Fabrication shops that weld frames and brackets in mixed batches cannot find enough welders. They need a floor-standing, six-axis arc welding robot arm for MIG/MAG work. It should arrive dressed with wire feeder, torch and a covered spool stand. It must reach over a two-metre table, work among spatter and dust, and swing between two tables without a dead sector. The hand end wears first, so a shop fitter must be able to exchange it on site. The control cabinet and welding source are supplied separately.

| Need | Target or limit |
|---|---|
| Volume | 400 a year |
| Payload | 8 kg, its centre 150 mm ahead of the tool face and 100 mm to the side |
| Reach | 2.0 m from the turning axis to the wrist centre |
| Speed | at least 150°/s on the three main axes, 350°/s on the wrist axes |
| Turning at the base | every heading, from either side |
| Repeatability | ±0.1 mm |
| Mass | at most 360 kg, with stand and full spool |
| Foot with its connectors | within 600 × 450 mm, without hoses and site plugs |
| Floor anchors | arm: four M20 on 360 × 326 mm; stand: four M12 on 170 × 170 mm |
| Tool face | ISO 9409-1-50-4-M6 |
| Wire | 1.2 mm, on 300 mm spools of 15 kg |
| Supply and protection | 400 V three-phase; IP54 |
| Safety | ISO 10218-1: holds its pose without power; main axes end safely if control fails |
| Hand-end exchange | within two hours, on site |
| Cost to build | €15,000, without cabinet and welding source |

## Design

## What hangs from the shoulder

The worst pose is the arm stretched level. My mass budget about the shoulder axis, A2, is:

- link: 40 kg at 0.45 m
- forearm with drives: 35 kg at 1.10 m
- wrist: 13 kg at 1.68 m
- feeder and shelf: 13 kg at 0.93 m
- payload: 8 kg at 2.09 m

That sums to 107 kg m, or 1,050 N m. It decides the A2 drive and the materials beyond it.

The reach is split into 160 mm forward of A1, a 980 mm link and an 860 mm forearm raised 40 mm: 160 + 980 + √(860² + 40²) = 2,001 mm.

## Choices that fix the layout

| Question | Chosen | Alternative | Why it loses |
|---|---|---|---|
| Shoulder balance | motor alone | spring or gas cylinder | the budget's 1,050 N m fits a 1,200 N m reducer, though the hoses may yet use up the rest; a cylinder would add margin, but also cost and mass |
| Link material | cast aluminium | cast iron | with the same walls, 48 kg more at 0.49 m adds 230 N m and passes 1,200 |
| Feeder | above the elbow | on the floor | saves 119 N m at A2, but pushes wire through a far longer cable than 1.1 m |
| A5 and A6 motors | across the wrist, with belts | behind the elbow, with nested shafts | long concentric shafts, and no wrist that can be run on the bench |
| A1 end stop | sliding block | fixed block | peg and block have width, so the axis stops short of a full circle |

The feeder's middle lies 50 mm behind the elbow axis, so it hardly loads A3.

## Torque, axis by axis

| Axis | Static need | Motor × ratio, before losses | Rated / peak |
|---|---|---|---|
| A1 | none | 11 × 121 = 1,330 N m | 1,000 / 2,300 N m |
| A2 | 1,050 N m | 11 × 134 = 1,480 N m | 1,200 / 2,500 N m |
| A3 | 210 N m | 5 × 128 = 640 N m | 450 / 900 N m |
| A4 | 23 N m | 1.2 × 80 = 96 N m | 50 / 120 N m |
| A5 | 23 N m | 1.1 × 81 = 89 N m | 33 / 51 N m |
| A6 | 8 N m | 1.1 × 50 = 55 N m | 16 / 34 N m |

The main axes use bought cycloidal reducers, whose paired angular contact bearings also carry the arm. The wrist uses strain wave units. There the reducers set the limit, so the servo drives are set to cap the motors of A4, A5 and A6 at 1.5, 0.63 and 0.68 N m, the peak divided by the ratio.

A1 turns about 177 kg m² with the arm stretched. Peak torque gives 13 rad/s², so full speed takes 0.27 s.

The link hangs on 24 M8 screws at 73 mm radius. At 20 kN each and friction 0.12 they hold 4,200 N m. Their heads would press the aluminium at about 290 MPa, so a 5 mm steel ring spreads the load.

## Turning past the full circle

A peg under the column pushes a block along a slot in the base until it meets a 40 × 60 mm polyurethane buffer. The working range is ±185°, with contact at 186°. The buffer is estimated to take 850 J in 30 mm, at 88 kN.

## Cables that twist, hoses that slide

Six power and six resolver cables rise through a 50 mm bore on A1. They twist over 0.85 m, or 218°/m at the end of travel. Many screened torsion cables are rated for only 180°/m, so a type rated for more must be found, or the twisted length grow to 1.03 m. The wrist's four cables coil inside the forearm and twist over about 2 m. A 52 mm conduit follows the link. The 70 mm welding hose slides through a guide on the column and draws its slack from a floor loop.

## Making 400 a year

Tooling for die casting would not pay back at this volume, and milling a bowed, hollow link from solid breaks the cost aim. Sand casting suits both. Cost also gives A1 and A2 one motor type, and A5 and A6 another.

| Pieces | Material | Process | What it asks of the shape |
|---|---|---|---|
| Base, column | ductile iron | sand cast, milled | draft, core openings, faced pads |
| Link, forearm, wrist, head, wrist covers | aluminium A356; T6 before machining | sand cast, milled | cored walls, about 12 mm in the link, 7 mm in the forearm |
| Input shafts of A1 to A3 | 16MnCr5 | turned, hobbed, case-hardened | a neck where the hob runs out |
| Wrist shafts, tool flange, A1 peg | 42CrMo4 | turned | sizes stepped from the ends |
| Shelf, brackets, base cover, motor plates | mild steel S235 | laser cut, some bent | flat blanks |
| Stop cover | wear steel 450 HB | laser cut | no hardening after cutting |
| Torch mount | aluminium 6061-T6, laminate disc | turned, milled | insulation between arm and torch |

Reducers, motors, bearings, seals, feeder, sensor and torch are bought.

## Built from the floor up, serviced from the hand back

The A1 reducer joins column and base first. Then follow the A2 reducer, the motors, link and forearm. The wrist is built and run on the bench with its three motors. It slides into the forearm and is held by twelve M4 screws, reached through the side plate's opening. For exchange, the torch comes off first; then the same screws and the in-line plugs behind that plate release the wrist whole. Gauge pins and a blade restore the zero positions.

## Check against the brief

| Target | Verdict |
|---|---|
| 400 a year | Not shown: the processes suit it, with no metal moulds, but machining and assembly hours must be worked out |
| 8 kg | To be tested: A2 is worst, at 1,050 of 1,200 N m by the budget and 1,130 N m by the pieces' estimated mass, before hoses |
| 2.0 m | Met: 2,001 mm |
| Speed | To be tested: set for 175°/s or more and 430°/s or more, which takes 4,040 and 5,810 rpm; the motors are ordered for 4,500 and 6,000 rpm, as 3,000 would leave A2 at 134°/s |
| Every heading | Met by the bare arm: ±185°; to be tested with welding hose, wire conduit and spool stand in place. Stretched level at 520 mm, the arm would strike the stand, 716 mm high and 935 mm from the axis: it must move out of reach, or the buyer agree to pass above it |
| ±0.1 mm | To be tested |
| 360 kg | To be weighed: budget 293 kg; the pieces add up to an estimated 319 kg, which leaves 41 kg for cables, hoses and oil |
| 600 × 450 mm | Met: 535 × 370 mm over the connectors |
| Anchors, tool face | Met: M20 on 360 × 326 mm, M12 on 170 × 170 mm; four M6 on a 50 mm circle |
| Wire and spool | Met: contact tip for 1.2 mm, holder for a 300 mm spool of 15 kg |
| 400 V | Met: all six motors and their connector are rated for 400 V |
| IP54 | To be tested: gaskets on fixed joints, lip seals on turning ones |
| Holds without power | Met statically: the A2 brake gives 18 × 134 = 2,400 N m; open on A5 and A6, which hold only while their belts do |
| Safe ends of travel | Missed on A1 at 200°/s, A2 at 175°/s and A3 at 190°/s, by the estimates below |
| Exchange in two hours | To be tested |
| €15,000 | Not shown: sand castings, flat steel and shared motors serve it, but the parts list must be priced |

The weak spots are these; the folding tubes due before release are not yet in the model that follows:

- **A1 buffer.** At 200°/s the stretched arm carries about 920 J with a 3 kg torch and 1,080 J with 8 kg. Both exceed 850 J, at which the slot's cover is already near yield. At 175°/s it would be 830 J with 8 kg, if the motor no longer drives, but its rotor adds over 100 J through the gears. At 200°/s rotor and gears add about 220 J, and a motor that still drives adds 2,300 × 30/192 = 360 J, with the peg at 192 mm radius: 1,660 J in all. Before release a steel tube that folds at about 65 kN must replace each buffer, for 1,950 J in the same 30 mm, and pass a trial, with its wall and ends worked out so that the first fold, which takes the most force, stays under 88 kN; a longer buffer would cover the rear anchors, and a speed limit would rest on the control that has failed.
- **A2 buffer.** At 40 × 30 mm it is half as long as A1's and takes about 425 J at the same force. The budget's masses make 133 kg m² about A2, or 620 J at 175°/s. Over 30 mm at the horn's 150 mm radius, weight and a driving motor add (1,050 + 2,500) × 30/150 = 710 J, and the rotor over 100 J. It needs a folding tube too, longer than the buffer, worked out with its seats on the column and the link's aluminium horn.
- **A3 buffer.** At 25 × 20 mm it takes about 110 J, by its volume against A1's. The budget's masses make 17 kg m² about A3, or over 90 J at 190°/s, and the rotor adds about 50 J. Over 10 mm at the peg's 108 mm radius, weight and a driving motor add (210 + 900) × 10/108 = 103 J: about 240 J in all. Here too a folding tube must take its place, worked out with the link's aluminium peg; the stop block has no room for a longer buffer.
- **A2 margin.** If the arm comes out 9% heavy, the static load is 1,130 N m and only 6% remains, before the hoses' own weight. Their moment must be worked out; if it passes 70 N m, the link must lose weight or A2 needs a larger reducer.
- **Wrist brakes.** The A5 and A6 brakes act through belts, so a broken belt frees that axis. Brakes on the driven shafts would find no room under the covers. The manual must therefore have the belts checked every 2,000 hours and renewed every 10,000, and the hand propped before anyone reaches under it. The hazard stays open: the maker's risk assessment has yet to show whether that is enough; if not, the covers must grow to take such brakes.
- **Dressing.** The torch meets the wrist at about A5 = −116°, and A6 can turn it round to the other side, so with the torch on the controller holds A5 within ±110°. How far A4 and A6 may turn before they wind up the torch cable must be found on the first arm. The conduit bends at only about two diameters over the elbow, and a flexing trial must show its life there.

design.py (build123d, millimetres) builds the pieces and their assembly, and ends with product, the parts list, where each made piece names the folder of its shop programs. Its other words: bodies: what moves as one, the first standing still; joins: how the copies of a body hold; joints: a tree, each at 0 in the pose drawn; stops: copies that meet at the end of a range; couples: gears, screws, belts and cables; followers: pushed along until they touch; cables: drawn only; order: each copy with the way it comes from, and how far; show: about six seconds of the product at work; stands: false if it is held, hung or bolted down; mounted: what a wall, door or bench holds; pushed: stays until it is moved on; yearly: how many are made in a year; spec: the ratings, loads, sizes and flows of such a product; drives: what moves each axis; tools: tool points with their payload. Part 1 of 5:

FILE: design.py
"""Six-axis arc welding robot arm, 8 kg at 2.0 m, with wire feeder, torch and spool stand."""
import math
from collections import namedtuple
from functools import cache
from itertools import accumulate

from build123d import *


# Holes run into the work from a plane that faces the tool. tap: length of thread; sink: counterbore above the plane (diameter, height); fine: pitch, if not the usual one.
Holes = namedtuple("Holes", "plane at d depth tap sink fine", defaults=(0, None, 0))
# A stepped bore with a lead-in: (diameter, depth) from the mouth inward.
Seat = namedtuple("Seat", "plane steps")
Ring = namedtuple("Ring", "count r m")
Cycloidal = namedtuple("Cycloidal", "od width proud pilot bore output hollow pins pin_r pin_d throw window journal module sun planet case_ring output_ring")
StrainWave = namedtuple("StrainWave", "od body width flange proud output spline hollow case_ring output_ring")
Motor = namedtuple("Motor", "frame body length cap flange pilot pcd screw shaft reach hollow stator rotor stack bearing race")
InputShaft = namedtuple("InputShaft", "sleeve length face module teeth spline screw shoulder", defaults=(0,))
Buffer = namedtuple("Buffer", "d length m stud")
# The motors whose cables run together, and the radii on which their power and resolver cables lie.
Bundle = namedtuple("Bundle", "motors power resolver")
# outside and opening: a diameter, or corners (x, y, radius); at and d: the screw holes.
Gasket = namedtuple("Gasket", "outside opening at d")

PITCH = {3: 0.5, 4: 0.7, 5: 0.8, 6: 1, 8: 1.25, 10: 1.5, 12: 1.75, 18: 1.5}
TAP_DRILL = {3: 2.5, 4: 3.3, 5: 4.2, 6: 5, 8: 6.8, 10: 8.5, 12: 10.2, 18: 16.5}
CLEAR = {3: 3.4, 4: 4.5, 5: 5.5, 6: 6.6, 8: 9, 10: 11, 12: 13.5, 20: 22}
HEAD = {3: 5.5, 4: 7, 5: 8.5, 6: 10, 8: 13, 10: 16, 12: 18}
SOCKET, BUTTON_SOCKET = {3: 2.5, 4: 3, 5: 4, 6: 5, 8: 6, 10: 8, 12: 10}, {4: 2.5, 5: 3, 6: 4, 10: 6}
CONTACT_WASHERS = {4: (4.1, 8.2, 0.8), 6: (6.1, 12.2, 1.2), 8: (8.2, 16.2, 1.4)}  # toothed and conical, to NF E 25-511 Z; drawn pressed flat
LEAD_IN, PLAY, PILOT_PLAY, HUB_PLAY, DRAFT, REAM_SPARE = 0.5, 0.04, 0.04, 0.03, 1.5, 0.52
GASKET_T, GASKET_GAP = 1, 0.8  # flat gaskets, free and squeezed
SEAT_PLAY, SHAFT_FIT = 0.02, 0.01  # ball bearings slide in their seats and are tight on their shafts; these are bored and turned, not ground
GROOVE, CORD, CASE_RING_Z, MOTOR_RING_Z = 0.78, 2, -2.8, 2  # O-rings: depth of the groove as a part of the cord
TOOLING_D = 8  # the holes by which a large casting is bolted to the machine


def facing(side, x=0.0, y=0.0, z=0.0):
    """The plane through a point that looks toward one side, such as "-Y"."""
    normal = [(side[1] == a) * (1 if side[0] == "+" else -1) for a in "XYZ"]
    return Plane((x, y, z), x_dir=(0, 1, 0) if side[1] == "X" else (1, 0, 0), z_dir=normal)


def polar(r, degrees):
    return r * math.cos(math.radians(degrees)), r * math.sin(math.radians(degrees))


def round_of(count, r, *_):
    return [polar(r, 360 * (k + 0.5) / count) for k in range(count)]


def grid(xs, ys):
    return [(x, y) for x in xs for y in ys]


def corners(w, h, r, x=0, y=0):
    return [(x + a * w / 2, y + b * h / 2, r) for a, b in ((-1, -1), (1, -1), (1, 1), (-1, 1))]


def tap_drill(h):
    return h.d - h.fine if h.fine else TAP_DRILL[h.d]


def tapped(plane, at, m, thread, sink=None):
    return Holes(plane, at, m, thread + 2.5 * PITCH[m], thread, sink)


def swung(plane, degrees):
    return Plane(plane.location * Rot(0, 0, degrees))


def buffer_tap(face, angle, r, back, buffer):
    """The seat of a buffer that squarely meets a horn at this angle and radius; back: how far it lies beyond the horn's middle, counterclockwise."""
    return tapped(Plane(swung(face, angle).location * facing("-Y" if back > 0 else "+Y", r, back).location), [(0, 0)], buffer.m, buffer.stud + 2 * PITCH[buffer.m])


# ---- Axes
A2_X, A2_Z = 160, 520
LINK_LENGTH, FOREARM_RISE, FOREARM, HAND = 980, 40, 860, 100
LEAN, TORCH_TILT = 21, 20
# The bare robot's ranges, kept by the controller, which narrows them for torch and hoses. Folded further than 166, the hand would near the shoulder.
RANGES = {"A1": (-185, 185), "A2": (-185, 65), "A3": (-138, 166), "A4": (-350, 350), "A5": (-130, 130), "A6": (-350, 350)}
OVERRUN = 1  # A1, A2, A3 and A5 meet a buffer so many degrees past their range
# Zeroing: a gauge pin passes through two reamed holes of A1, A2, A3 and A5, and a gauge blade drops into two notches of A4 and A6
ZERO_PIN, NOTCH_W, NOTCH_DEPTH, NOTCH_LENGTH = 6, 4, 3, 9
POSE = {"A2": -90 - LEAN, "A3": 90 + LEAN}
LINK = Pos(A2_X, 0, A2_Z) * Rot(0, -LEAN, 0)
ARM = LINK * Pos(0, 0, LINK_LENGTH) * Rot(0, LEAN, 0)
WRIST = ARM * Pos(FOREARM, 0, FOREARM_RISE)
FLANGE = WRIST * Pos(HAND, 0, 0)
TORCH = FLANGE * Rot(0, TORCH_TILT, 0)
STAND = Pos(-235, 905, 0) * Rot(0, 0, -12)  # outside the circle that the column sweeps with its hoses

# ---- Bought drives
GEAR_1 = Cycloidal(od=290, width=70, proud=16, pilot=250, bore=240, output=212, hollow=76, pins=60, pin_r=116, pin_d=6, throw=1.4, window=46, journal=22,
                   module=2, sun=57, planet=18, case_ring=Ring(16, 135, 10), output_ring=Ring(12, 92, 12))
GEAR_2 = Cycloidal(od=234, width=50, proud=14, pilot=192, bore=184, output=164, hollow=30, pins=40, pin_r=86, pin_d=6, throw=1.5, window=36, journal=16,
                   module=1.25, sun=18, planet=60, case_ring=Ring(28, 105, 8), output_ring=Ring(24, 73, 8))
GEAR_3 = Cycloidal(od=178, width=46, proud=12, pilot=146, bore=138, output=124, hollow=24, pins=40, pin_r=65, pin_d=5, throw=1.2, window=27, journal=12,
                   module=1, sun=18, planet=57, case_ring=Ring(28, 80, 6), output_ring=Ring(20, 55, 6))
SPIGOT, PLANET_BACK, PLANET_FACE, CHAMBER, REGISTER = 6, 15, 10, 18, 3
GEAR_4 = StrainWave(od=110, body=88, width=40, flange=14, proud=6, output=72, spline=63, hollow=29, case_ring=Ring(12, 49.5, 4), output_ring=Ring(10, 25, 5))
GEAR_5 = StrainWave(od=88, body=70, width=22, flange=8, proud=1.5, output=58, spline=51, hollow=14, case_ring=Ring(12, 39.5, 3), output_ring=Ring(8, 22, 4))
GEAR_6 = StrainWave(od=78, body=62, width=30, flange=6, proud=2, output=50, spline=43, hollow=0, case_ring=Ring(8, 35, 3), output_ring=Ring(8, 20.5, 4))
END_CAP_D, END_CAP_W = 22, 4  # through this bore in the A6 output an anvil backs the input shaft while its bearing is pressed on
LARGE = Motor(frame=142, body=120, length=166, cap=112, flange=11, pilot=130, pcd=165, screw=8, shaft=25, reach=22, hollow=0, stator=130, rotor=80, stack=52, bearing=52, race=15)
MEDIUM = Motor(frame=110, body=196, length=226, cap=90, flange=11, pilot=95, pcd=130, screw=8, shaft=20, reach=22, hollow=0, stator=98, rotor=54, stack=84, bearing=42, race=12)
SMALL = Motor(frame=58, body=80, length=92, cap=54, flange=7, pilot=50, pcd=70, screw=4, shaft=20, reach=17.5, hollow=14, stator=52, rotor=32, stack=34, bearing=32, race=7)
WIDE = Motor(frame=68, body=80, length=92, cap=66, flange=7, pilot=60, pcd=77, screw=4, shaft=35, reach=17.5, hollow=31, stator=64, rotor=44, stack=32, bearing=47, race=7)
BOOT_W, BOOT_H, BOOT_LENGTH, BOOT_MOUTH = 16, 9, 16, -32  # the angled outlet of a wrist motor's leads
MOTOR_SOCKETS = {LARGE: [(20, -104), (20, -68)], MEDIUM: [(-18, -180), (18, -142)]}
SOCKET_RISE, PLUG_D, PLUG_LENGTH = 26, 27, 84  # M23 circular connectors
SHAFT_SHOULDER, SPLINE_TEETH, SPLINE_PLAY, SOCKET_DEPTH = 5, 12, 0.14, 19
# The pinions are hobbed and case-hardened, and their flanks are not ground
INPUT_1 = InputShaft(sleeve=35 + SHAFT_FIT, length=78, face=21, module=2, teeth=19, spline=22, screw=6, shoulder=39)  # 8 m/s at full speed
INPUT_2 = InputShaft(sleeve=32, length=47, face=12, module=GEAR_2.module, teeth=GEAR_2.sun, spline=22, screw=6)
INPUT_3 = InputShaft(sleeve=28, length=47, face=12, module=GEAR_3.module, teeth=GEAR_3.sun, spline=18, screw=5)
WHEEL_TEETH, WHEEL_FACE, WHEEL_WEB, WHEEL_RIM, WHEEL_BORE, WHEEL_SEAT, WHEEL_RING = 115, 18, 7, 104, 80, -43, Ring(10, 46, 5)
CENTRE_BEARING, PINION_BEARING = (70, 90, 10), (35, 62, 14)  # 6814 and 6007

# ---- Base
FOOT_X, FOOT_Y, FOOT_T, BASE_TOP, BASE_R, BASE_WALL, BASE_DECK = 430, 370, 30, 205, 172, 13, 25
BASE_BACK, BOX_W, BOX_H, BASE_OPENING, COVER_D, COVER_DEPTH = -250, 240, 165, 250, 290, 8
FOOT_EDGE_R, BOX_CHAMFER = 4, 2
TUBE_D, TUBE_BORE, TUBE_COLLAR, TUBE_TOP, TUBE_MOUTH_R, TUBE_FIT = 60, 50, 64, 409, 3.5, 0.09  # H7/u6, oil-tight
BASE_FACE = facing("-X", BASE_BACK, 0, 90)
ANCHORS = Holes(facing("+Z", z=FOOT_T), grid((-180, 180), (-163, 163)), CLEAR[20], FOOT_T, sink=(40, 4))
BASE_REGISTER = Seat(facing("+Z", z=BASE_TOP + REGISTER), [(GEAR_1.output, REGISTER), (TUBE_D, REGISTER + BASE_DECK + 1)])
BASE_RECESS = Seat(facing("-Z"), [(COVER_D + 2, COVER_DEPTH)])
BASE_BOLTS = Holes(facing("-Z", z=BASE_TOP - BASE_DECK + 2), round_of(*GEAR_1.output_ring), CLEAR[12], BASE_DECK, sink=(22, 3))
DECK_RING, DECK_CORD, DECK_GROOVE = 100, 3, (99, 107)
A1_SUMP = Holes(facing("+Z", z=BASE_TOP), [(-41, 0)], 14, 2)
A1_DRAIN = Holes(BASE_BOLTS.plane, A1_SUMP.at, 10, BASE_DECK, BASE_DECK - 1, (17, 3), fine=1)
DECK_TOOLING = Holes(BASE_REGISTER.plane.offset(3), round_of(4, 62), TOOLING_D, BASE_DECK + 7)
FOOT_TOOLING = Holes(BASE_RECESS.plane, grid((-130, 130), (-166, 166)), TOOLING_D, FOOT_T)
BASE_COVER_TAPS = tapped(facing("-Z", z=COVER_DEPTH), round_of(5, 136), 5, 10)
BASE_EARTH = tapped(BASE_BOLTS.plane, [(0, -62)], 6, 13, (16, 3))
A1_ZERO = Holes(BASE_REGISTER.plane, [(-110, 122)], TOOLING_D, 14)
# The A1 stop: the column's dog takes a slider along a slot to a buffer, so that the axis can pass 180 degrees either way.
BUFFER_1, BUFFER_SUNK = Buffer(d=40, length=60, m=10, stud=16), 15
DOG_R, DOG_D, DOG_TIP, DOG_SHOULDER, DOG_FOOT, DOG_SPIGOT, DOG_DEPTH = 192, 36, 18, 62, 226, 56, 48
EAR_W, EAR_H, EAR_FRONT = 88, 76, DOG_R + 50
SLOT_W, SLOT_DEPTH, SLIDER_L, SLIDER_CHEEK, SLIDER_PLAY, NOSE_W, NOSE_T, NOSE_TOP, STOP_COVER_T = 72, 43, 74, 7, 0.5, 40, 24, 32, 10
SLIDER_TRAVEL = round(polar(DOG_R, RANGES["A1"][1] + OVERRUN - 180)[1] + (DOG_D + NOSE_T) / 2)
SLOT_L = 2 * (SLIDER_TRAVEL + BUFFER_1.length) + NOSE_T
STOP_FACE, STOP_PAD_W, STOP_PAD_L, STOP_PAD_R = facing("+Z", -188, 0, BASE_TOP + REGISTER), SLOT_W + 40, SLOT_L + 2 * BUFFER_1.stud, 24
STOP_COVER_TAPS = tapped(STOP_FACE, grid((-46,), (-108, -40, 40, 108)) + grid((46,), (-108, -70, 70, 108)), 10, 22)
A1_BUFFER_TAPS = [tapped(facing(side, STOP_FACE.origin.X, 0, STOP_FACE.origin.Z - BUFFER_SUNK).offset(STOP_PAD_L / 2 + 0.5), [(0, 0)], BUFFER_1.m, BUFFER_1.stud + 5) for side in ("-Y", "+Y")]
PANEL_W, PANEL_H, PANEL_T, LID_T = 224, 130, 5, 3
PANEL_TAPS = tapped(BASE_FACE, grid((-103, 0, 103), (-57, 57)), 5, 11)
PANEL = BASE_FACE.offset(GASKET_GAP).location
RDC_AT, RDC_W, RDC_H, RDC_DEPTH, RDC_WALL = (-42, 0), 112, 102, 40, 4
RDC = PANEL * Pos(*RDC_AT, PANEL_T + GASKET_GAP)
LID = RDC * Pos(0, 0, RDC_DEPTH + GASKET_GAP)
BOARD_W, BOARD_H, BOARD_T, BOARD_Z = 88, 72, 1.6, 15
BOARD_TAPS = tapped(facing("+Z", 0, 9, RDC_WALL), grid((-39, 39), (-31, 31)), 3, RDC_WALL + 2)
BOARD_SOCKETS, BOARD_DATA_SOCKET = [(12 * k - 32, -24.5) for k in range(6)], (39, 4)
RDC_LID_TAPS = tapped(facing("+Z", z=RDC_DEPTH), grid((5 - RDC_W / 2, RDC_W / 2 - 5), (5 - RDC_H / 2, RDC_H / 2 - 5)), 4, 10)
RDC_BOLTS = Holes(facing("+Z", z=RDC_WALL), grid((-24, 24), (-20, 30)), CLEAR[4], RDC_WALL)
RDC_WAY, DATA_AT, POWER_AT, EARTH_AT, DRAIN_AT = (-7, -37), (35, -33), (43, 0), (84, -32), (84, 34)
WAY_W, WAY_H, WAY_R, WAY_PLACES = 64, 12, 5.5, [(10 * k - 25, 0) for k in range(6)]
STUD_LENGTH, STUD_NUT, LUG_T, LUG_REACH, LUG_BARREL = 50, 6.8, 1, 13, 11

# ---- Rotating column
COLUMN_Z, COLUMN_R, DECK_Z, DECK_R = BASE_TOP + GEAR_1.proud + GEAR_1.width, 152, 394, 118
TOWER_ANGLE, TOWER_TOP, TOWER_HALF, TOWER_LIP = 188, 416, 72, 80
TOWER_X, TOWER_Y = polar(INPUT_1.module * (INPUT_1.teeth + WHEEL_TEETH) / 2, TOWER_ANGLE)
DRUM_R, DRUM_NEAR, DRUM_FAR = 127, -10, 62
MOTOR_GAP = SHAFT_SHOULDER + INPUT_2.length + PLANET_BACK - PLANET_FACE - 1
A1_FACE, A2_FACE = facing("-Z", z=COLUMN_Z), facing("-Y", A2_X, DRUM_NEAR, A2_Z)
A1_MOTOR_FACE, A2_MOTOR_FACE = facing("+Z", TOWER_X, TOWER_Y, TOWER_TOP), facing("+Y", A2_X, DRUM_NEAR + MOTOR_GAP, A2_Z)
A1_SEAT = Seat(A1_FACE, [(GEAR_1.pilot, SPIGOT + 1)])
A2_SEAT = Seat(A2_FACE, [(GEAR_2.pilot, SPIGOT + 1), (GEAR_2.bore, CHAMBER)])
A1_MOTOR_SEAT = Seat(A1_MOTOR_FACE, [(LARGE.pilot, 5), (70, 26)])
PINION_SEAT = Seat(A1_MOTOR_FACE.offset(-26), [(PINION_BEARING[1] + SEAT_PLAY, 26)])
A2_MOTOR_SEAT = Seat(A2_MOTOR_FACE, [(LARGE.pilot, 5)])
CENTRE_SEAT = Seat(facing("-Z", z=DECK_Z - 29), [(CENTRE_BEARING[1] + SEAT_PLAY, CENTRE_BEARING[2] + 1), (84, 13)])
TUBE_SEAL_SEAT = Seat(facing("-Z", z=DECK_Z - 16), [(75, 9)])
A1_CASE_TAPS = tapped(A1_FACE, round_of(*GEAR_1.case_ring), 10, 23)
A2_CASE_TAPS = tapped(A2_FACE, round_of(*GEAR_2.case_ring), 8, 18)
A1_MOTOR_TAPS = tapped(A1_MOTOR_FACE, round_of(4, LARGE.pcd / 2), 8, 14)
A2_MOTOR_TAPS = tapped(A2_MOTOR_FACE, round_of(4, LARGE.pcd / 2), 8, 14)
BRACKET_TAPS = tapped(facing("-Y", -27, -160, 340), grid((-35, 35), (0,)), 10, 19)
COLUMN_CLAMP_FACE = Plane((40, 160, 347), x_dir=(0, 0, 1), z_dir=(0, 1, 0))
COLUMN_TOOLING = Holes(A1_FACE, grid(*((-v, v) for v in A1_ZERO.at[0])), TOOLING_D, 24)  # one of them zeroes A1
A1_FILLER = Holes(facing("+Z", -2, -74, DECK_Z + 1), [(0, 0)], 18, 26, 13, (26, 6))  # M18 x 1.5
A2_FILLER = Holes(facing("+Y", A2_X, DRUM_NEAR + MOTOR_GAP, A2_Z + 85), [(0, 0)], 18, 40, 13)
A2_DRAIN = Holes(facing("+Y", A2_X, DRUM_NEAR + MOTOR_GAP, A2_Z - 85), [(0, 0)], 18, 40, 13)
DOG_SEAT = Seat(facing("-Z", DOG_R, 0, COLUMN_Z), [(DOG_SPIGOT, DOG_DEPTH + 1)])
DOG_TAP = tapped(DOG_SEAT.plane.offset(-DOG_DEPTH - 1), [(0, 0)], 8, 16)
BOSS_TOP, KEEPER_R, KEEPER_T, V_RING_H = facing("+Z", z=TUBE_TOP + 1), 40, 10, 7
KEEPER_TAPS, COLUMN_EARTH = tapped(BOSS_TOP, grid((-24,), (-42, 42)), 6, 12, (22, 3)), tapped(BOSS_TOP, [(4, 68)], 6, 13, (22, 3))
# For three M12 eye bolts
EYE_TAPS = [tapped(facing("+Z", A2_X + 54, (DRUM_NEAR + DRUM_FAR) / 2, 643), [(0, 0)], 12, 23, (38, 3)), tapped(BOSS_TOP, grid((-32,), (-95, 95)), 12, 23, (38, 3))]
# The link's horn runs between two buffers on the column
BUFFER_2, HORN_ANGLE, HORN_R, HORN_W, HORN_L, HORN_END = Buffer(d=40, length=30, m=10, stud=16), 11, 150, 36, 46, -46
A2_BUFFER_TAPS = [buffer_tap(facing("-Y", A2_X, HORN_END - BUFFER_2.d / 2, A2_Z), HORN_ANGLE - end + side * OVERRUN, HORN_R, side * (HORN_W / 2 + BUFFER_2.length), BUFFER_2)
                  for end, side in zip(RANGES["A2"], (1, -1))]
A2_ZERO = Holes(swung(facing("-Y", A2_X, 0, A2_Z), 110 + HORN_ANGLE), [(DRUM_R + 7, 0)], ZERO_PIN, 18)  # with A2 at -110

# ---- Link arm: stations are (distance from A2, size)
HUB_2_R, HUB_3_R, LINK_EDGE_R, LINK_CREASE, LINK_WALL = 99, 86, 6, 9, 11
LINK_HALF_WIDTH = [(125, 92), (220, 85), (320, 77), (450, 70), (580, 68), (690, 70), (790, 75), (845, 79), (890, 82)]
LINK_OUTER = [(-110, -131), (-50, -138), (25, -155), (125, -189), (220, -219), (310, -239), (450, -255), (590, -260), (690, -258), (780, -250), (890, -229), (980, -205), (1075, -180)]
LINK_INNER = [(-110, -75), (-30, -77), (70, -90), (140, -104), (220, -120), (320, -135), (450, -149), (590, -158), (700, -162), (800, -162), (890, -157), (980, -149), (1075, -141)]
LINK_2_Y = DRUM_NEAR - GEAR_2.width - GEAR_2.proud
ARM_SIDE = -72
LINK_3_Y = ARM_SIDE - GEAR_3.width - GEAR_3.proud
POCKET_2_R, POCKET_2_Y, POCKET_3_R, POCKET_3_Y = 85, -116, 65, -174
LINK_2_SEAT = Seat(facing("+Y", y=LINK_2_Y + REGISTER), [(GEAR_2.output, REGISTER)])
LINK_3_SEAT = Seat(facing("+Y", 0, LINK_3_Y + REGISTER, LINK_LENGTH), [(GEAR_3.output, REGISTER)])
RING_T, RING_2, RING_3, RING_4 = 5, (126, 166), (93, 127), (34.5, 61)  # steel rings spread the output screws' load on the aluminium
LINK_2_BOLTS = Holes(facing("-Y", y=POCKET_2_Y), round_of(*GEAR_2.output_ring), CLEAR[8], LINK_2_Y - POCKET_2_Y)
LINK_3_BOLTS = Holes(facing("-Y", 0, POCKET_3_Y, LINK_LENGTH), round_of(*GEAR_3.output_ring), CLEAR[6], LINK_3_Y - POCKET_3_Y)
RING_SEATS = [(bolts.plane, inner - 12, outer + 1) for bolts, (inner, outer) in ((LINK_2_BOLTS, RING_2), (LINK_3_BOLTS, RING_3))]
LINK_TOOLING = [Holes(seat.plane.offset(-8), [(0, 0)], TOOLING_D, 22) for seat in (LINK_2_SEAT, LINK_3_SEAT)]
STOP_R, STOP_D, STOP_ROOT, STOP_END = 108, 28, 44, -77
HORN_TIP, PEG_TIP = swung(facing("+Y", y=HORN_END), -90 - HORN_ANGLE), facing("+Y", 0, STOP_END, LINK_LENGTH - STOP_R)
LINK_ZEROS = [Holes(HORN_TIP, A2_ZERO.at, ZERO_PIN, 12), Holes(PEG_TIP, [(0, 0)], ZERO_PIN, 12)]
LINK_BOSSES = grid((-60, 60), (95, 905))
LINK_EARTH = tapped(facing("-Y", -34, -184, 128), [(0, 0)], 6, 17, (16, 10))
LINK_SPARE = tapped(facing("-Y", 45, -188, 122), [(0, 0)], 5, 7)  # for a cable clip
CHANNEL_W, CORE_HOLES = 72, (270, 420, 600, 730)  # core holes

# ---- Conduit, welding hose and their holders
CONDUIT_D, CLAMP_RISE, CLAMP_LENGTH, CLAMP_SPAN, CLAMP_FOOT, GROMMET_LENGTH = 52, 40, 44, 88, 10, 20
CLAMP_FACES = [facing("-Y", 0, -200, 177), facing("-Y", 0, -232, 817)]
CONDUIT_RUN = CLAMP_FACES[1].origin - CLAMP_FACES[0].origin
CONDUIT_SLANT = math.degrees(math.atan2(-CONDUIT_RUN.Y, CONDUIT_RUN.Z))
CLAMP_TAPS = [tapped(face, grid((-CLAMP_SPAN / 2, CLAMP_SPAN / 2), (0,)), 6, 12) for face in (*CLAMP_FACES, COLUMN_CLAMP_FACE)]
HOSE_D, HOLDER_RISE, HOLDER_SPAN = 70, 48, 42
STRAP_T, STRAP_W, STRAP_RISE, STRAP_HALF, STRAP_END, STRAP_HOLDER = 4, 30, 36, 34, 66, (-52, 56)
STRAP_TAPS = tapped(facing("-Y", 0, -254, 490), grid((-55, 55), (0,)), 6, 15)
SPACER_D, SPACER_LENGTH, BRACKET_T = 30, 30, 6
BRACKET = BRACKET_TAPS.plane.offset(SPACER_LENGTH).location
BRACKET_FRONT, BRACKET_CORNER, BRACKET_LEG, BRACKET_TOP, BRACKET_LOW, BRACKET_NOSE = 78, -283, 168, 38, -52, 58
BRACKET_HOLDER = Plane((BRACKET_CORNER - BRACKET_T, -8, 135), x_dir=(0, 0, 1), z_dir=(-1, 0, 0))

# ---- Arm housing: sections are (x, half width, half height, crown of the sides, crown of top and bottom, corner radius, y, z)
SEAM_X, SEAM_R, SEAM_GAP, ARM_WALL, ARM_HUB_R, PAD_TOP = 440, 67, 1, 7, 97, 128
ROUND = (SEAM_R, SEAM_R, 19, 19, 56)
ARM_SECTIONS = [(-40, 26, 74, 2, 5, 14, -42, 30), (20, 32, 84, 3, 8, 18, -36, 26), (80, 58, 78, 4, 10, 22, -10, 33), (150, 68, 72, 4, 10, 24, 0, 39),
                (240, 68, 70, 4, 10, 24, 0, 40), (330, 68, 69, 6, 11, 28, 0, 40), (400, 67.5, 67.5, 16, 17, 48, 0, 40), (SEAM_X, *ROUND, 0, 40)]
A3_FACE, A3_MOTOR_FACE, A4_FACE = facing("-Y", y=ARM_SIDE), facing("+Y", y=ARM_SIDE + MOTOR_GAP), facing("+X", SEAM_X, 0, FOREARM_RISE)
A3_SEAT = Seat(A3_FACE, [(GEAR_3.pilot, SPIGOT + 1), (GEAR_3.bore, CHAMBER)])
A3_MOTOR_SEAT = Seat(A3_MOTOR_FACE, [(MEDIUM.pilot, 5)])
A4_SUNK = GEAR_4.proud - REGISTER - SEAM_GAP
A4_SEAT = Seat(A4_FACE, [(GEAR_4.od + 1, A4_SUNK + GEAR_4.flange), (GEAR_4.body, 42)])
A3_CASE_TAPS = tapped(A3_FACE, round_of(*GEAR_3.case_ring), 6, 16)
A3_MOTOR_TAPS = tapped(A3_MOTOR_FACE, round_of(4, MEDIUM.pcd / 2), 8, 17)
# The wrist comes off whole, with the A4 reducer and motor, when these screws are undone behind the side plate
BULKHEAD_T, A4_WASHER = 22, (4.3, 9, 0.8)
A4_CASE_BOLTS = Holes(facing("-X", SEAM_X - A4_SUNK - GEAR_4.flange - BULKHEAD_T, 0, FOREARM_RISE), round_of(*GEAR_4.case_ring), CLEAR[4], BULKHEAD_T)
A4_CASE_TAPS = tapped(facing("-Z", z=-GEAR_4.flange), A4_CASE_BOLTS.at, 4, GEAR_4.flange)
A3_FILLER, A3_DRAIN = (Holes(plane, [(0, 0)], 10, 39, 12, fine=1) for plane in (facing("-X", -ARM_HUB_R - 4, -52), facing("-Z", 0, -52, -ARM_HUB_R - 4)))  # M10 x 1
A3_ZERO = Holes(swung(A3_FACE.offset(-4), -72), [(STOP_R, 0)], ZERO_PIN, 18)  # with A3 at 108
SIDE_FACE, SIDE_W, SIDE_H, SIDE_T, ELBOW_X, ELBOW_THREAD, ELBOW_ANGLE = facing("-Y", 238, ARM_SIDE, FOREARM_RISE), 220, 108, 3, 62, 40, 20
SIDE_TAPS = tapped(SIDE_FACE, grid((-99, -37, 37, 99), (-46, 46)), 5, 10)
TYPE_FACE, ARM_FIXTURE = facing("-Y", 376, -69, FOREARM_RISE), facing("-Z", 330, 0, FOREARM_RISE - 75)
ARM_DIMPLE = Holes(Plane((SEAM_X - 10, 0, FOREARM_RISE), z_dir=(0, *polar(1, -120))).offset(SEAM_R + 1), [(0, 0)], 3, 4)
# A steel block, sunk into the arm, holds the two buffers that the link's peg meets
BUFFER_3, BLOCK_SUNK, BLOCK_FOOT, BLOCK_H = Buffer(d=25, length=20, m=6, stud=10), 5, 10, 37
BLOCK_FACE, BLOCK_SPREAD = swung(A3_FACE.offset(-BLOCK_SUNK), sum(RANGES["A3"]) / 2), 180 - (RANGES["A3"][1] - RANGES["A3"][0]) / 2 - OVERRUN
BLOCK_OUTLINE = [(94, -39), (114, -39), (125, -26), (125, 26), (114, 39), (94, 39)]
BLOCK_TAPS = tapped(BLOCK_FACE, grid((103,), (-31, 31)), 6, 14)
A3_BUFFER_TAPS = [buffer_tap(facing("+Z", z=BLOCK_H - 13), side * BLOCK_SPREAD, STOP_R, -side * (STOP_D / 2 + 2.5 + BUFFER_3.length), BUFFER_3) for side in (-1, 1)]
PAD_TAPS = tapped(facing("+Z", z=PAD_TOP), [(230, -20), (230, 20), (40, -42), (72, -42)], 8, 16)

# ---- Wrist, about the point where A4, A5 and A6 meet
WRIST_BACK = SEAM_X + SEAM_GAP - FOREARM
WRIST_SECTIONS = [(WRIST_BACK, *ROUND), (-375, 68.5, 67, 14, 19, 36), (-310, 71.5, 66, 7, 17, 18), (-230, 73, 64, 4, 15, 12), (-110, 73, 59, 4, 14, 12), (0, 73, 55, 4, 14, 12)]
CHEEK_IN, CHEEK_OUT, FORK_HALF, FORK_ROOT, COVER_START, COVER_ROOM, ACCESS_D, CHEEK_PAD = 40, 54, 43, -86, -228, 68, 62, 68
MOTOR_5_X, MOTOR_6_X, MOTOR_Y, PLATE_T = -190, -125, 48, 4
WRIST_FIXTURES = [facing("+Z", -365, 0, 72), facing("+Z", -272, 0, 71)]
WRIST_SEAT = Seat(facing("-X", WRIST_BACK), [(GEAR_4.output, REGISTER), (38, 20)])
WRIST_BOLTS = Holes(facing("+X", WRIST_BACK + 15), round_of(*GEAR_4.output_ring), CLEAR[5], 15 - REGISTER)
NEAR_CHEEK, FAR_CHEEK = facing("-Y", y=-CHEEK_OUT), facing("+Y", y=CHEEK_OUT)
COVER_SCREWS = [(38, 0), *grid((0,), (-38, 38)), *grid((-97,), (-41, 41)), *grid((-217,), (-44, 44))]  # the rear pair stands behind the motor plate's seat
COVER_TAPS = [tapped(cheek, COVER_SCREWS, 3, 7) for cheek in (NEAR_CHEEK, FAR_CHEEK)]
COVER_BOLTS = Holes(FAR_CHEEK.offset(6), COVER_SCREWS, CLEAR[3], 6, sink=(8, 13))
RACE_D, RACE_W, RACE_SUNK, CLIP_D, CLIP_T, CLIP_GROOVE = 22, 6, 3, 23, 1, 1.1  # bearing 6900, and its circlip to DIN 472
SLEEVE_D, SLEEVE_FLANGE, SLEEVE_T, SLEEVE_LENGTH, COLLAR_D, SEAL_W = 30, 56, 7.5, 18, 12, 5
CHEEK_SEAT = Seat(NEAR_CHEEK, [(SLEEVE_FLANGE + 0.5, SLEEVE_T), (SLEEVE_D, CHEEK_OUT - CHEEK_IN + 4)])
CHEEK_BOLTS = Holes(NEAR_CHEEK.offset(-SLEEVE_T), round_of(*GEAR_5.output_ring), CLEAR[4], CHEEK_OUT - CHEEK_IN - SLEEVE_T)
JOURNAL_D, JOURNAL_FLANGE, JOURNAL_T, JOURNAL_LENGTH, JOURNAL_SPIGOT, SUPPORT_D, SUPPORT_W = 45, 48, 2, 28, 27, 58, 7
SUPPORT_SEAT = Seat(FAR_CHEEK, [(SUPPORT_D + SEAT_PLAY, JOURNAL_T + SUPPORT_W + 0.3), (SUPPORT_D - 3, CHEEK_OUT - CHEEK_IN + 4)])
PLATE_FACES = [facing("-Y", MOTOR_5_X, -MOTOR_Y), facing("+Y", MOTOR_6_X, MOTOR_Y)]
PLATE_W, PLATE_EAR_W, PLATE_EAR_H = 60, 40, 83
PLATE_TAPS = [tapped(face, grid((-14, 14), (-36.5, 36.5)), 4, 8.5) for face in PLATE_FACES]
PULLEY_TEETH, PULLEY_D, PULLEY_W, PULLEY_RIM, PULLEY_LIP, PULLEY_GAP, GROOVE_R, GROOVE_DEPTH, BELT_W = 24, 37, 12, 43, 1.2, 0.5, 1.6, 2.2, 9  # HTD 5M
PULLEY_BOSS, PULLEY_BOSS_D = PULLEY_GAP + RACE_SUNK, 12.6
# The guard tube keeps the wrist's cables off the A4 rotor. It is pressed into the reducer's output, and its tail runs in a bush in the motor's cap
GUARD_D, GUARD_BORE, GUARD_HEAD_D, GUARD_HEAD, GUARD_SOCKET, GUARD_FIT = 28, 25, 34, 24, 28, 0.03
MOTOR_COLLAR, BUSH_SEAT, BUSH_LENGTH, BUSH_RIM, BUSH_FIT, BUSH_PLAY = 4, WIDE.hollow + 2, 14, 6, 0.04, 0.2
GUARD_LENGTH, GUARD_SEAT = GEAR_4.proud + GEAR_4.width + WIDE.length + MOTOR_COLLAR - 1, GEAR_4.proud + 0.4 * GEAR_4.width
HEAD_R, HEAD_HALF, NECK_R, NECK_END = 49, CHEEK_IN - GEAR_5.proud, 39, 83
A5_FACE, A6_FACE = facing("-Y", y=-HEAD_HALF), facing("+X", NECK_END)
A5_SEAT = Seat(A5_FACE, [(GEAR_5.od + 0.5, GEAR_5.flange), (GEAR_5.body, GEAR_5.width - 3)])
A6_SEAT = Seat(A6_FACE, [(GEAR_6.body, GEAR_6.width - GEAR_6.flange + 1)])
NECK_RACE_D, NECK_RACE_W = 26, 8  # bearing 6000
NECK_SEAT = Seat(A6_FACE.offset(-A6_SEAT.steps[0][1]), [(NECK_RACE_D + SEAT_PLAY, NECK_END - A6_SEAT.steps[0][1] - 3)])
INNER_SEAT, INNER_BOSS = Seat(A5_FACE.offset(-A5_SEAT.steps[1][1]), [(RACE_D + SEAT_PLAY, RACE_W + 1)]), 36
JOURNAL_SEAT = Seat(facing("+Y", y=HEAD_HALF), [(JOURNAL_SPIGOT, 52)])
JOURNAL_TAPS = tapped(JOURNAL_SEAT.plane, round_of(4, 17.5), 4, 10.5)
JOURNAL_BOLTS = Holes(facing("+Z", z=-4.2), JOURNAL_TAPS.at, CLEAR[4], CHEEK_OUT - HEAD_HALF - 4.2, sink=(7.5, 4.2))
A5_CASE_TAPS = tapped(A5_FACE.offset(-GEAR_5.flange), round_of(*GEAR_5.case_ring), 3, 8)
A6_CASE_TAPS = tapped(A6_FACE, round_of(*GEAR_6.case_ring), 3, 8)
GREASE_HOLES = Holes(facing("-X", 4 - HEAD_R), grid((0,), (-9, 9)), 10, 38, 12, (16.5, 5), fine=1)  # filler and vent, M10 x 1
A5_ZEROS = [Holes(face, [(-41, 0)], ZERO_PIN, 12) for face in (FAR_CHEEK, JOURNAL_SEAT.plane)]  # under the far cover
HEAD_LUG = -60
# Notches are (face, radius of the rim), on the face's x axis
ARM_NOTCH, WRIST_NOTCH, HEAD_NOTCH = (A4_FACE, SEAM_R), (WRIST_SEAT.plane, SEAM_R), (swung(A6_FACE, HEAD_LUG), NECK_R + 2.5)
MITRE_TEETH, MITRE_TOE, MITRE_HEEL, MITRE_BACK, MITRE_PIN, SHAFT_D, NECK_BEARING = 24, 8, 11.2, 22, 17.5, 10, 30

# ---- Tool flange to ISO 9409-1-50-4-M6, and the torch mount
FLANGE_D, FLANGE_BORE, FLANGE_PCD = 63, 31.5, 50
FLANGE_T = HAND - NECK_END - GEAR_6.flange - GEAR_6.proud
TOOL = FLANGE * facing("+X").location
FLANGE_TAPS = tapped(facing("+Z"), round_of(4, FLANGE_PCD / 2), 6, FLANGE_T + 2)
FLANGE_PIN = Holes(facing("+Z"), [(0, FLANGE_PCD / 2)], 6, FLANGE_T)
FLANGE_NOTCH = (swung(facing("+Z"), HEAD_LUG), FLANGE_D / 2)
FLANGE_BOLTS = Holes(facing("+Z", z=-4.5), round_of(*GEAR_6.output_ring), CLEAR[4], FLANGE_T - 4.5, sink=(7.5, 4.5))
ADAPTER_D, ADAPTER_T, DISC_D, DISC_T, SENSOR_LENGTH, WEDGE_D = 72, 17, 98, 13, 85, 52
ADAPTER_BOLTS = Holes(facing("+Z", z=9), FLANGE_TAPS.at, CLEAR[6], 9, sink=(11, ADAPTER_T - 9))
ADAPTER_PIN = Holes(facing("+Z", z=ADAPTER_T), FLANGE_PIN.at, 6.1, ADAPTER_T)
ADAPTER_TAPS = tapped(facing("+Z", z=ADAPTER_T), [polar(29, a) for a in (15, 115, 195, 295)], 5, 12)
DISC_BOLTS = Holes(facing("+Z", z=6), ADAPTER_TAPS.at, CLEAR[5], 6, sink=(10, DISC_T - 6))  # 2 mm of air between the heads and the torch side
DISC_TAPS = tapped(facing("+Z", z=DISC_T), [polar(43, a) for a in (0, 120, 240)], 4, DISC_T + 5)
SENSOR = TOOL * Pos(0, 0, ADAPTER_T + DISC_T)
WEDGE_X = ADAPTER_T + DISC_T + SENSOR_LENGTH
BAR_BACK, BAR_T, BAR_W, BAR_FOOT, TORCH_Z, TORCH_SEAT, JAW_HALF, JAW_GAP = 121, 25, 48, 45, 192, 40, 33, 0.5
WEDGE_BOLTS = Holes(facing("+X", WEDGE_X + 4), grid((-17, 17), (0,)), CLEAR[5], 4, sink=(9.5, 13))
WEDGE_SPIGOT, WEDGE_PIN = 26, Holes(facing("-X", WEDGE_X), [(12, -15)], 4, 6)
BAR_BOLTS = Holes(facing("+X", BAR_BACK + BAR_T - 9, 0, BAR_FOOT + 2), grid((0,), (-15, 15)), CLEAR[6], BAR_T - 9, sink=(11, 9))
BAR_PINS = Holes(BAR_BOLTS.plane.offset(9), grid((0,), (-5.5, 5.5)), 4.02, BAR_T)
WEDGE_TAPS = tapped(Plane(Rot(0, TORCH_TILT, 0) * BAR_PINS.plane.offset(-BAR_T).location), BAR_BOLTS.at, 6, 12)
WEDGE_DOWELS = Holes(WEDGE_TAPS.plane, BAR_PINS.at, 4, 8)
TORCH_KEY = Holes(facing("+Z", BAR_BACK + BAR_T / 2, 0, TORCH_Z - TORCH_SEAT / 2 + 0.5), [(0, 0)], 4, 8)
JAW_TAPS = tapped(facing("+Z", BAR_BACK + BAR_T / 2, 0, TORCH_Z - JAW_GAP), grid((0,), (-26, 26)), 5, 11)
CAP_BOLTS = Holes(JAW_TAPS.plane.offset(11), JAW_TAPS.at, CLEAR[5], 10, sink=(9, 20))
NECK_BEND_X, NECK_BEND, NOZZLE_END = 296, 22, 97
NOZZLE = TORCH * Pos(NECK_BEND_X, 0, TORCH_Z) * Rot(0, 90 + NECK_BEND, 0)

# ---- Wire feeder and spool stand
FEEDER_BACK, FEEDER_FRONT, FEEDER_HALF, FEEDER_LOW, FEEDER_EAVE, FEEDER_TOP, FEEDER_RIDGE = -272, 170, 128, 148, 340, 393, 77
WINDOW_X, WINDOW_Z, WINDOW_W, WINDOW_H, WIRE_Y, WIRE_Z, TORCH_PLUG = -50, 252, 334, 112, -92, 238, 240
SHELF_T, FEEDER_FEET, INLET_BOSS, COUPLING_LENGTH = 8, grid((-240, 140), (-95, 95)), 66, 68
SPOOL_Z, SPOOL_R, SPOOL_W, POST_W, POST_WALL, POST_TOP, POST_Y, CARRIER_T, SOLE_W, SOLE_T = 530, 185, 138, 50, 6, 377, -114, 10, 220, 10
POST_X = -CARRIER_T - POST_W / 2
POST_TAPS = tapped(facing("+X", -CARRIER_T), grid((POST_Y - 9, POST_Y + 9), (POST_TOP - 75, POST_TOP - 25)), 6, POST_WALL + 2)


# ---- Features that many pieces share
def outline(points, plane=Plane.XY, r=0):
    """A closed outline with corners of radius r; a point's third number rounds that corner alone."""
    with BuildSketch(plane) as sketch:
        with BuildLine():
            Polyline(*(p[:2] for p in points), close=True)
        make_face()
        if r:
            fillet(sketch.vertices(), r)
        for x, y, corner in (p for p in points if len(p) == 3):
            fillet(sketch.vertices().sort_by_distance((x, y, 0))[0], corner)
    return sketch.sketch


def oblong(plane, w, h, r, at=(0, 0)):
    with BuildSketch(plane) as sketch:
        with Locations(at):
            RectangleRounded(w, h, r)
    return sketch.sketch


def raise_from(plane, sketch, height, taper=0, mode=Mode.ADD):
    """Extrudes a sketch the way its plane looks."""
    extrude(sketch, abs(height), dir=plane.z_dir * math.copysign(1, height), taper=taper, mode=mode)


def block(plane, w, h, r, height, at=(0, 0), mode=Mode.ADD):
    raise_from(plane, oblong(plane, w, h, r, at), height, mode=mode)


def pad(plane, w, h, r, depth, at=(0, 0), draft=3):
    """A cast pad with its face on the plane, widening toward its root."""
    grow, root = depth * math.tan(math.radians(draft)), plane.offset(-depth)
    raise_from(root, oblong(root, w + 2 * grow, h + 2 * grow, r + grow, at), depth, taper=draft)


def turn(profile, plane=Plane.XY, mode=Mode.ADD):
    """Revolves (radius, height) points about the plane's normal."""
    revolve(outline(profile, Plane(plane.origin, plane.x_dir, -plane.y_dir)), Axis(plane.origin, plane.z_dir), mode=mode)


def rod(d, start, end, plane=Plane.XY, bore=0, mode=Mode.ADD):
    turn([(bore / 2, start), (d / 2, start), (d / 2, end), (bore / 2, end)], plane, mode)


def shifted(plane, x, y):
    return Plane(plane.location * Pos(x, y))


def bore(*seats):
    for plane, steps in seats:
        mouth = steps[0][0] / 2
        profile, top = [(0, 0), (mouth + LEAD_IN, 0)], LEAD_IN
        for d, depth in steps:
            profile += [(d / 2, -top), (d / 2, -depth)]
            top = depth
        turn(profile + [(0, -top)], plane, Mode.SUBTRACT)


def drill(*patterns):
    for h in patterns:
        profile = [(0, h.sink[1]), (h.sink[0] / 2, h.sink[1]), (h.sink[0] / 2, 0), (h.d / 2, 0)] if h.sink else [(0, 0), (h.d / 2, 0)]
        if h.tap:
            core = tap_drill(h) / 2
            profile += [(h.d / 2, -h.tap), (core, -h.tap), (core, -h.depth), (0, -h.depth - 0.6 * core)]
        else:
            profile += [(h.d / 2, -h.depth), (0, -h.depth)]
        hole = turned(profile)
        with Locations(*places(h)):
            add(hole, mode=Mode.SUBTRACT)


def ream(*patterns):
    """Blind reamed holes; the drill before the reamer goes a little deeper."""
    for h in patterns:
        pilot = h.d / 2 - 0.1
        hole = turned([(0, 0), (h.d / 2, 0), (h.d / 2, -h.depth), (pilot, -h.depth), (pilot, -h.depth - REAM_SPARE), (0, -h.depth - REAM_SPARE - 0.6 * pilot)])
        with Locations(*places(h)):
            add(hole, mode=Mode.SUBTRACT)


def notch_floor(face, r):
    return oblong(face.offset(-NOTCH_LENGTH), 12, NOTCH_W, 1.6, (r - NOTCH_DEPTH + 6, 0))


def notch(face, r):
    raise_from(face, notch_floor(face, r), NOTCH_LENGTH, mode=Mode.SUBTRACT)


def turned(profile, plane=Plane.XY):
    with BuildPart() as part:
        turn(profile, plane)
    return part.part


def places(holes, lift=0):
    return [holes.plane.location * Pos(x, y, lift) for x, y in holes.at]


def pillow(plane, w, h, side_crown, top_crown, r):
    """Four crowned sides with round corners: any section from nearly square to round."""
    a, b = w - side_crown, h - top_crown
    with BuildSketch(plane) as sketch:
        with BuildLine():
            ThreePointArc((a, -b), (w, 0), (a, b))
            ThreePointArc((a, b), (0, h), (-a, b))
            ThreePointArc((-a, b), (-w, 0), (-a, -b))
            ThreePointArc((-a, -b), (0, -h), (a, -b))
        make_face()
        fillet(sketch.vertices(), r)
    return sketch.sketch


def section(x, w, h, side_crown, top_crown, r, y=0, z=0, wall=0):
    shrink = 1 - wall / w
    return pillow(facing("+X", x, y, z), w - wall, h - wall, side_crown * shrink, top_crown * shrink, r * shrink)


def handles(sketch, plane):
    """The four Bezier points of each side and corner of a section, in order round it."""
    def bearing(point):
        offset = point - sketch.center()
        return (math.atan2(offset.dot(plane.y_dir), offset.dot(plane.x_dir)) + 0.01) % math.tau

    points = []
    for e in sorted(sketch.edges(), key=lambda e: bearing(e @ 0.5)):
        reach = 4 / 3 * e.radius * math.tan(e.length / e.radius / 4) if e.geom_type == GeomType.CIRCLE else e.length / 3
        forward = (e @ 0.5 - sketch.center()).cross(e % 0.5).dot(plane.z_dir) > 0
        points += [e @ 0, e @ 0 + (e % 0) * reach, e @ 1 - (e % 1) * reach, e @ 1][::1 if forward else -1]
    return points


def flow(sections, plane=Plane.YZ, mode=Mode.ADD):
    """A smooth loft through eight-sided sections that never bulges beyond them."""
    rows = [handles(s.face(), plane) for s in sections]
    along = [row[0].dot(plane.z_dir) for row in rows]
    steps = [b - a for a, b in zip(along, along[1:])]
    rates = [[(q - p) / step for p, q in zip(a, b)] for a, b, step in zip(rows, rows[1:], steps)]
    ease = lambda u, v: Vector(*(2 * p * q / (p + q) if p * q > 1e-9 else 0 for p, q in zip(u, v)))
    slopes = [rates[0], *([ease(u, v) for u, v in zip(a, b)] for a, b in zip(rates, rates[1:])), rates[-1]]
    sides = range(0, len(rows[0]), 4)
    faces = [Face(Wire([Edge.make_bezier(*row[i:i + 4]) for i in sides])) for row in (rows[0], rows[-1])]
    for k, step in enumerate(steps):
        net = [[p, p + u * step / 3, q - v * step / 3, q] for p, u, q, v in zip(rows[k], slopes[k], rows[k + 1], slopes[k + 1])]
        faces += [Face.make_bezier_surface(net[i:i + 4]) for i in sides]
    add(Solid(Shell(faces)), mode=mode)


def gear_outline(module, teeth, plane=Plane.XY, phase=0):
    """20 degree involute teeth, thinned by a twentieth of the module."""
    pitch = module * teeth / 2
    base, tip, root = pitch * math.cos(math.radians(20)), pitch + module, pitch - 1.25 * module
    roll = lambda r: math.tan(math.acos(base / r)) - math.acos(base / r)
    half = lambda r: math.degrees((math.pi / 2 - 0.05) / teeth + roll(pitch) - roll(max(r, base)))
    low, step, edges = max(base, root), 360 / teeth, []
    for k in range(teeth):
        at = phase + k * step
        for side in (-1, 1):
            edges.append(Edge.make_three_point_arc(*(polar(r, at + side * half(r)) for r in (low, (low + tip) / 2, tip))))
            if low > root:
                edges.append(Edge.make_line(*(polar(r, at + side * half(r)) for r in (root, low))))
        edges.append(Edge.make_three_point_arc(*(polar(tip, at + side * half(tip)) for side in (-1, 0, 1))))
        edges.append(Edge.make_three_point_arc(*(polar(root, at + a) for a in (half(root), step / 2, step - half(root)))))
    return plane * Face(Wire(edges))


def spline_points(d):
    """The serration between a motor and its input shaft; an involute spline."""
    step = 360 / SPLINE_TEETH
    return [polar(d / 2 - drop, (k + part) * step) for k in range(SPLINE_TEETH) for part, drop in ((-0.35, 1.2), (-0.15, 0), (0.15, 0), (0.35, 1.2))]


def key_size(d):
    """DIN 6885 width, and the height of the hub's keyway above the axis."""
    return (3, d / 2 + 1.4) if d <= 10 else (6, d / 2 + 2.8) if d <= 22 else (8, d / 2 + 3.3)


# ---- Castings: each is a skin, less its cores, with machined seats and holes
@cache
def base_skin():
    with BuildPart() as skin:
        raise_from(Plane.XY, oblong(Plane.XY, FOOT_X, FOOT_Y, 35), FOOT_T, taper=3)
        fillet(skin.edges().group_by(Axis.Z)[-1], FOOT_EDGE_R)
        turn([(0, 10), (BASE_R + 9, 10), (BASE_R + 9, FOOT_T - 1), (BASE_R, FOOT_T + 4, 10), (COLUMN_R + 1, BASE_TOP - 5, 12),
              (GEAR_1.output / 2 + 14, BASE_TOP - 3, 4), (GEAR_1.output / 2 + 11, BASE_TOP + REGISTER), (0, BASE_TOP + REGISTER)])
        back = facing("+X", BASE_BACK)
        with BuildSketch(back) as box:
            Trapezoid(BOX_W + 8, BOX_H, 88, align=(Align.CENTER, Align.MIN))
            fillet(box.vertices().group_by(Axis.Y)[-1], 14)
        extrude(amount=170)
        chamfer(skin.edges().group_by(Axis.X)[0].sort_by(Axis.Z)[1:], BOX_CHAMFER)
        for x, y in ANCHORS.at[2:]:
            web = Plane((0, 0, 0), x_dir=(x, y, 0), z_dir=(0, 0, 1))
            loft([oblong(web.offset(FOOT_T - 2), 70, 20, 6, (172, 0)), oblong(web.offset(150), 16, 13, 5, (149, 0))])
        pad(STOP_FACE, STOP_PAD_W, STOP_PAD_L, STOP_PAD_R, STOP_FACE.origin.Z, draft=1)
        pad(STOP_FACE.offset(-14), 60, STOP_PAD_L - 22, 8, BASE_TOP - FOOT_T - 9, at=(66, 0), draft=1)
        raise_from(STOP_FACE, oblong(STOP_FACE, SLOT_W - 7, SLOT_L - 7, 8), 3 - SLOT_DEPTH, taper=2, mode=Mode.SUBTRACT)  # the slot as cast
        x, y = A1_ZERO.at[0]
        pad(swung(A1_ZERO.plane, math.degrees(math.atan2(y, x))), 44, 24, 11, BASE_TOP - FOOT_T + 5, at=(154, 0), draft=DRAFT)
    return skin.part

@cache
def base_core():
    inner, ceiling = BASE_R - BASE_WALL, BASE_TOP - BASE_DECK
    with BuildPart() as core:
        turn([(0, -40), (BASE_OPENING / 2 - 3, -40), (BASE_OPENING / 2, 0), (BASE_OPENING / 2, FOOT_T - 5, 3), (inner + 1, FOOT_T - 5, 10),
              (COLUMN_R - BASE_WALL + 3, ceiling, 10), (TUBE_D / 2 - 4, ceiling), (TUBE_D / 2 - 6, BASE_TOP + 35), (0, BASE_TOP + 35)])
        block(BASE_FACE.offset(-18), BOX_W - 2 * BASE_WALL - 2, BOX_H - 2 * BASE_WALL - 13, 14, -150, at=(0, 1))
        fillet(core.edges().group_by(Axis.X)[0], 6)
        block(BASE_FACE.offset(30), PANEL_W - 36, PANEL_H - 32, 10, -60)
        block(facing("+X", STOP_FACE.origin.X - SLOT_W / 2, 0, BASE_FACE.origin.Z), SLOT_L + 4, BOX_H - 2 * BASE_WALL - 19, 12, SLOT_W + 8)  # hollows the stop's pad
    return core.part


def slot_floor():
    return oblong(STOP_FACE.offset(-SLOT_DEPTH), SLOT_W, SLOT_L, 7.5)


def make_base():
    with BuildPart() as base:
        add(base_skin())
        add(base_core(), mode=Mode.SUBTRACT)
        bore(BASE_REGISTER, BASE_RECESS)
        rod(DECK_GROOVE[1], BASE_TOP - GROOVE * DECK_CORD, BASE_TOP, bore=DECK_GROOVE[0], mode=Mode.SUBTRACT)
        raise_from(STOP_FACE, slot_floor(), SLOT_DEPTH, mode=Mode.SUBTRACT)
        drill(ANCHORS, BASE_BOLTS, A1_SUMP, A1_DRAIN, BASE_COVER_TAPS, PANEL_TAPS, DECK_TOOLING, FOOT_TOOLING, STOP_COVER_TAPS, *A1_BUFFER_TAPS, BASE_EARTH)
        ream(A1_ZERO)
    return base.part


def tower_section(z, half, r):
    """Nearly square, and widest where the mould parts."""
    side = [(half - 3, TOWER_Y - half + 2, r), (half, 0), (half - 3, TOWER_Y + half - 2, r)]
    return outline(side + [(-x, *rest) for x, *rest in side[::-1]], facing("+Z", TOWER_X, 0, z))


def bosses(holes, d, depth):
    """Round cast bosses with a chamfer, and stock for the spot faces of their holes."""
    for place in places(holes):
        turn([(0, 2), (d / 2 - 3, 2), (d / 2, -1), (d / 2 + 1.5, -depth), (0, -depth)], Plane(place))


@cache
def column_skin():
    drum = facing("+Y", A2_X, 0, A2_Z)
    with BuildPart() as skin:
        turn([(0, DRUM_NEAR), (DRUM_R - 3, DRUM_NEAR), (DRUM_R, 0), (DRUM_R - 2, DRUM_FAR, 8), (104, DRUM_FAR, 4), (101, A2_MOTOR_FACE.origin.Y), (0, A2_MOTOR_FACE.origin.Y)], drum)
        turn([(0, COLUMN_Z), (COLUMN_R, COLUMN_Z), (COLUMN_R, COLUMN_Z + 42, 20), (DECK_R + 3, DECK_Z - 8, 16), (50, DECK_Z, 4), (47, DECK_Z + 4), (0, DECK_Z + 4)])
        loft([tower_section(*row) for row in ((COLUMN_Z, TOWER_HALF, 8), (TOWER_TOP - 13, TOWER_HALF, 8), (TOWER_TOP - 7, TOWER_LIP, 12), (TOWER_TOP, TOWER_LIP, 12))], ruled=True)
        # The neck carries the drum forward of the deck, and a web ties it back.
        flow([pillow(facing("+Z", x, 0, z), w, h, 6, 6, 14) for x, z, w, h in ((96, COLUMN_Z + 20, 44, 60), (118, 355, 56, 64), (134, DECK_Z + 2, 74, 58))], Plane.XY)
        web = [(54, DECK_Z - 14), (200, DECK_Z - 4), (225, A2_Z - 100), (A2_X, A2_Z - 108), (62, A2_Z - 48), (48, A2_Z - 48)]
        for height in (DRUM_FAR - 22, DRUM_NEAR + 3):
            extrude(outline(web, Plane.XZ, 5), abs(height), dir=(0, height, 0), taper=2)
        pad(BRACKET_TAPS.plane, 104, 36, 12, 50)
        pad(COLUMN_CLAMP_FACE, 104, 40, 10, 62, draft=2)
        turn([(0, 2.5), (17, 2), (22, -12), (0, -12)], A1_FILLER.plane)
        for x, y in COLUMN_TOOLING.at:
            pad(facing("+Y" if y > 0 else "-Y", x, 1.1 * y, COLUMN_Z + 4), 26, 28, 5, 60, draft=2)
        for side in ("-Y", "+Y"):  # the ear of the A1 dog
            pad(facing(side, EAR_FRONT - 56, 0, COLUMN_Z).offset(EAR_W / 2), 112, 2 * EAR_H, 16, EAR_W / 2, draft=2)
        split(bisect_by=A1_FACE, keep=Keep.BOTTOM)
        rear, front = (tap.plane for tap in A2_BUFFER_TAPS)
        turn([(0, 0), (21, 0), (24, -56), (0, -56)], rear)
        pad(front, 42, 62, 8, 100, at=(0, 10), draft=1)
        for holes, d, depth in ((EYE_TAPS[1], 32, 30), (KEEPER_TAPS, 18, 20), (COLUMN_EARTH, 18, 22)):
            bosses(holes, d, depth)
        pad(EYE_TAPS[0].plane.offset(2), 100, 30, 14, 62, at=(2, 0), draft=2)
        pad(Plane(A2_ZERO.plane.offset(-A2_ZERO.depth).location * Rot(180, 0, 0)), 22, 18, 6, A2_ZERO.depth, at=(DRUM_R + 3, 0))
    return skin.part


@cache
def column_cores():
    chamber, boss = GEAR_1.bore / 2 + 1, CENTRE_SEAT.plane.origin.Z
    with BuildPart() as cores:
        turn([(0, COLUMN_Z - 44), (chamber, COLUMN_Z - 40), (chamber, DECK_Z - 36, 8), (DECK_R - 10, DECK_Z - 21, 10), (58, DECK_Z - 18, 3), (56, boss), (33, boss), (33, DECK_Z + 30), (0, DECK_Z + 32)])
        rod(80, boss - TOWER_TOP, 0, A1_MOTOR_FACE, mode=Mode.SUBTRACT)
        turn([(0, 42), (52, 40), (52, -22, 4), (28, -23), (28, -91, 4), (0, -91)], A1_MOTOR_FACE)
        turn([(0, 25), (87, 25), (89, -10), (88, 24 - MOTOR_GAP, 8), (57, 24 - MOTOR_GAP, 4), (54, -92), (0, -92)], A2_FACE)
        extrude(outline([(100, 340), (146, 345), (176, DECK_Z - 12), (116, DECK_Z - 12), (100, DECK_Z - 26)], Plane.XZ, 6), 42, both=True)
    return cores.part


def make_rotating_column():
    with BuildPart() as column:
        add(column_skin())
        add(column_cores(), mode=Mode.SUBTRACT)
        bore(A1_SEAT, A2_SEAT, A1_MOTOR_SEAT, A2_MOTOR_SEAT, PINION_SEAT, CENTRE_SEAT, TUBE_SEAL_SEAT, DOG_SEAT)
        drill(A1_CASE_TAPS, A2_CASE_TAPS, A1_MOTOR_TAPS, A2_MOTOR_TAPS, BRACKET_TAPS, CLAMP_TAPS[2], A1_FILLER, A2_FILLER, A2_DRAIN, COLUMN_TOOLING)
        drill(DOG_TAP, KEEPER_TAPS, COLUMN_EARTH, *EYE_TAPS, *A2_BUFFER_TAPS, A2_ZERO)
    return column.part


def link_curve(stations, x=0, shift=0):
    return Edge.make_spline([Vector(x, y + shift, s) for s, y in stations], parameters=[s for s, _ in stations])


def spans(curve, knots):
    """A curve as one cubic between each pair of knots."""
    path = curve.geom_adaptor()
    ends = [(t, Vector(path.Value(t)), Vector(path.DN(t, 1))) for t in knots]
    return [Edge.make_bezier(p, p + u * (b - a) / 3, q - v * (b - a) / 3, q) for (a, p, u), (b, q, v) in zip(ends, ends[1:])]


def link_y(stations, s):
    return link_curve(stations).geom_adaptor().Value(s).Y()


def link_rim(inset, y=None):
    """The link's outline from the side: flat at y, or following the crease halfway through the bow."""
    half = [polar(HUB_2_R - inset, a) for a in range(-90, 1, 15)] + [(HUB_2_R - 1.5 - inset, 50)] + [(w - inset, s) for s, w in LINK_HALF_WIDTH]
    half += [(HUB_3_R - 1 - inset, LINK_LENGTH - 40)] + [(x, LINK_LENGTH + s) for x, s in (polar(HUB_3_R - inset, a) for a in range(0, 91, 15))]
    points = half + [(-x, s) for x, s in half[-2:0:-1]]
    run = [0, *accumulate(math.dist(a, b) for a, b in zip(points, points[1:] + points[:1]))]
    rim = [Vector(x, y or (link_y(LINK_OUTER, s) + link_y(LINK_INNER, s)) / 2, s) for x, s in points]
    return Wire(spans(Edge.make_spline(rim, periodic=True, parameters=run), run[::2]))
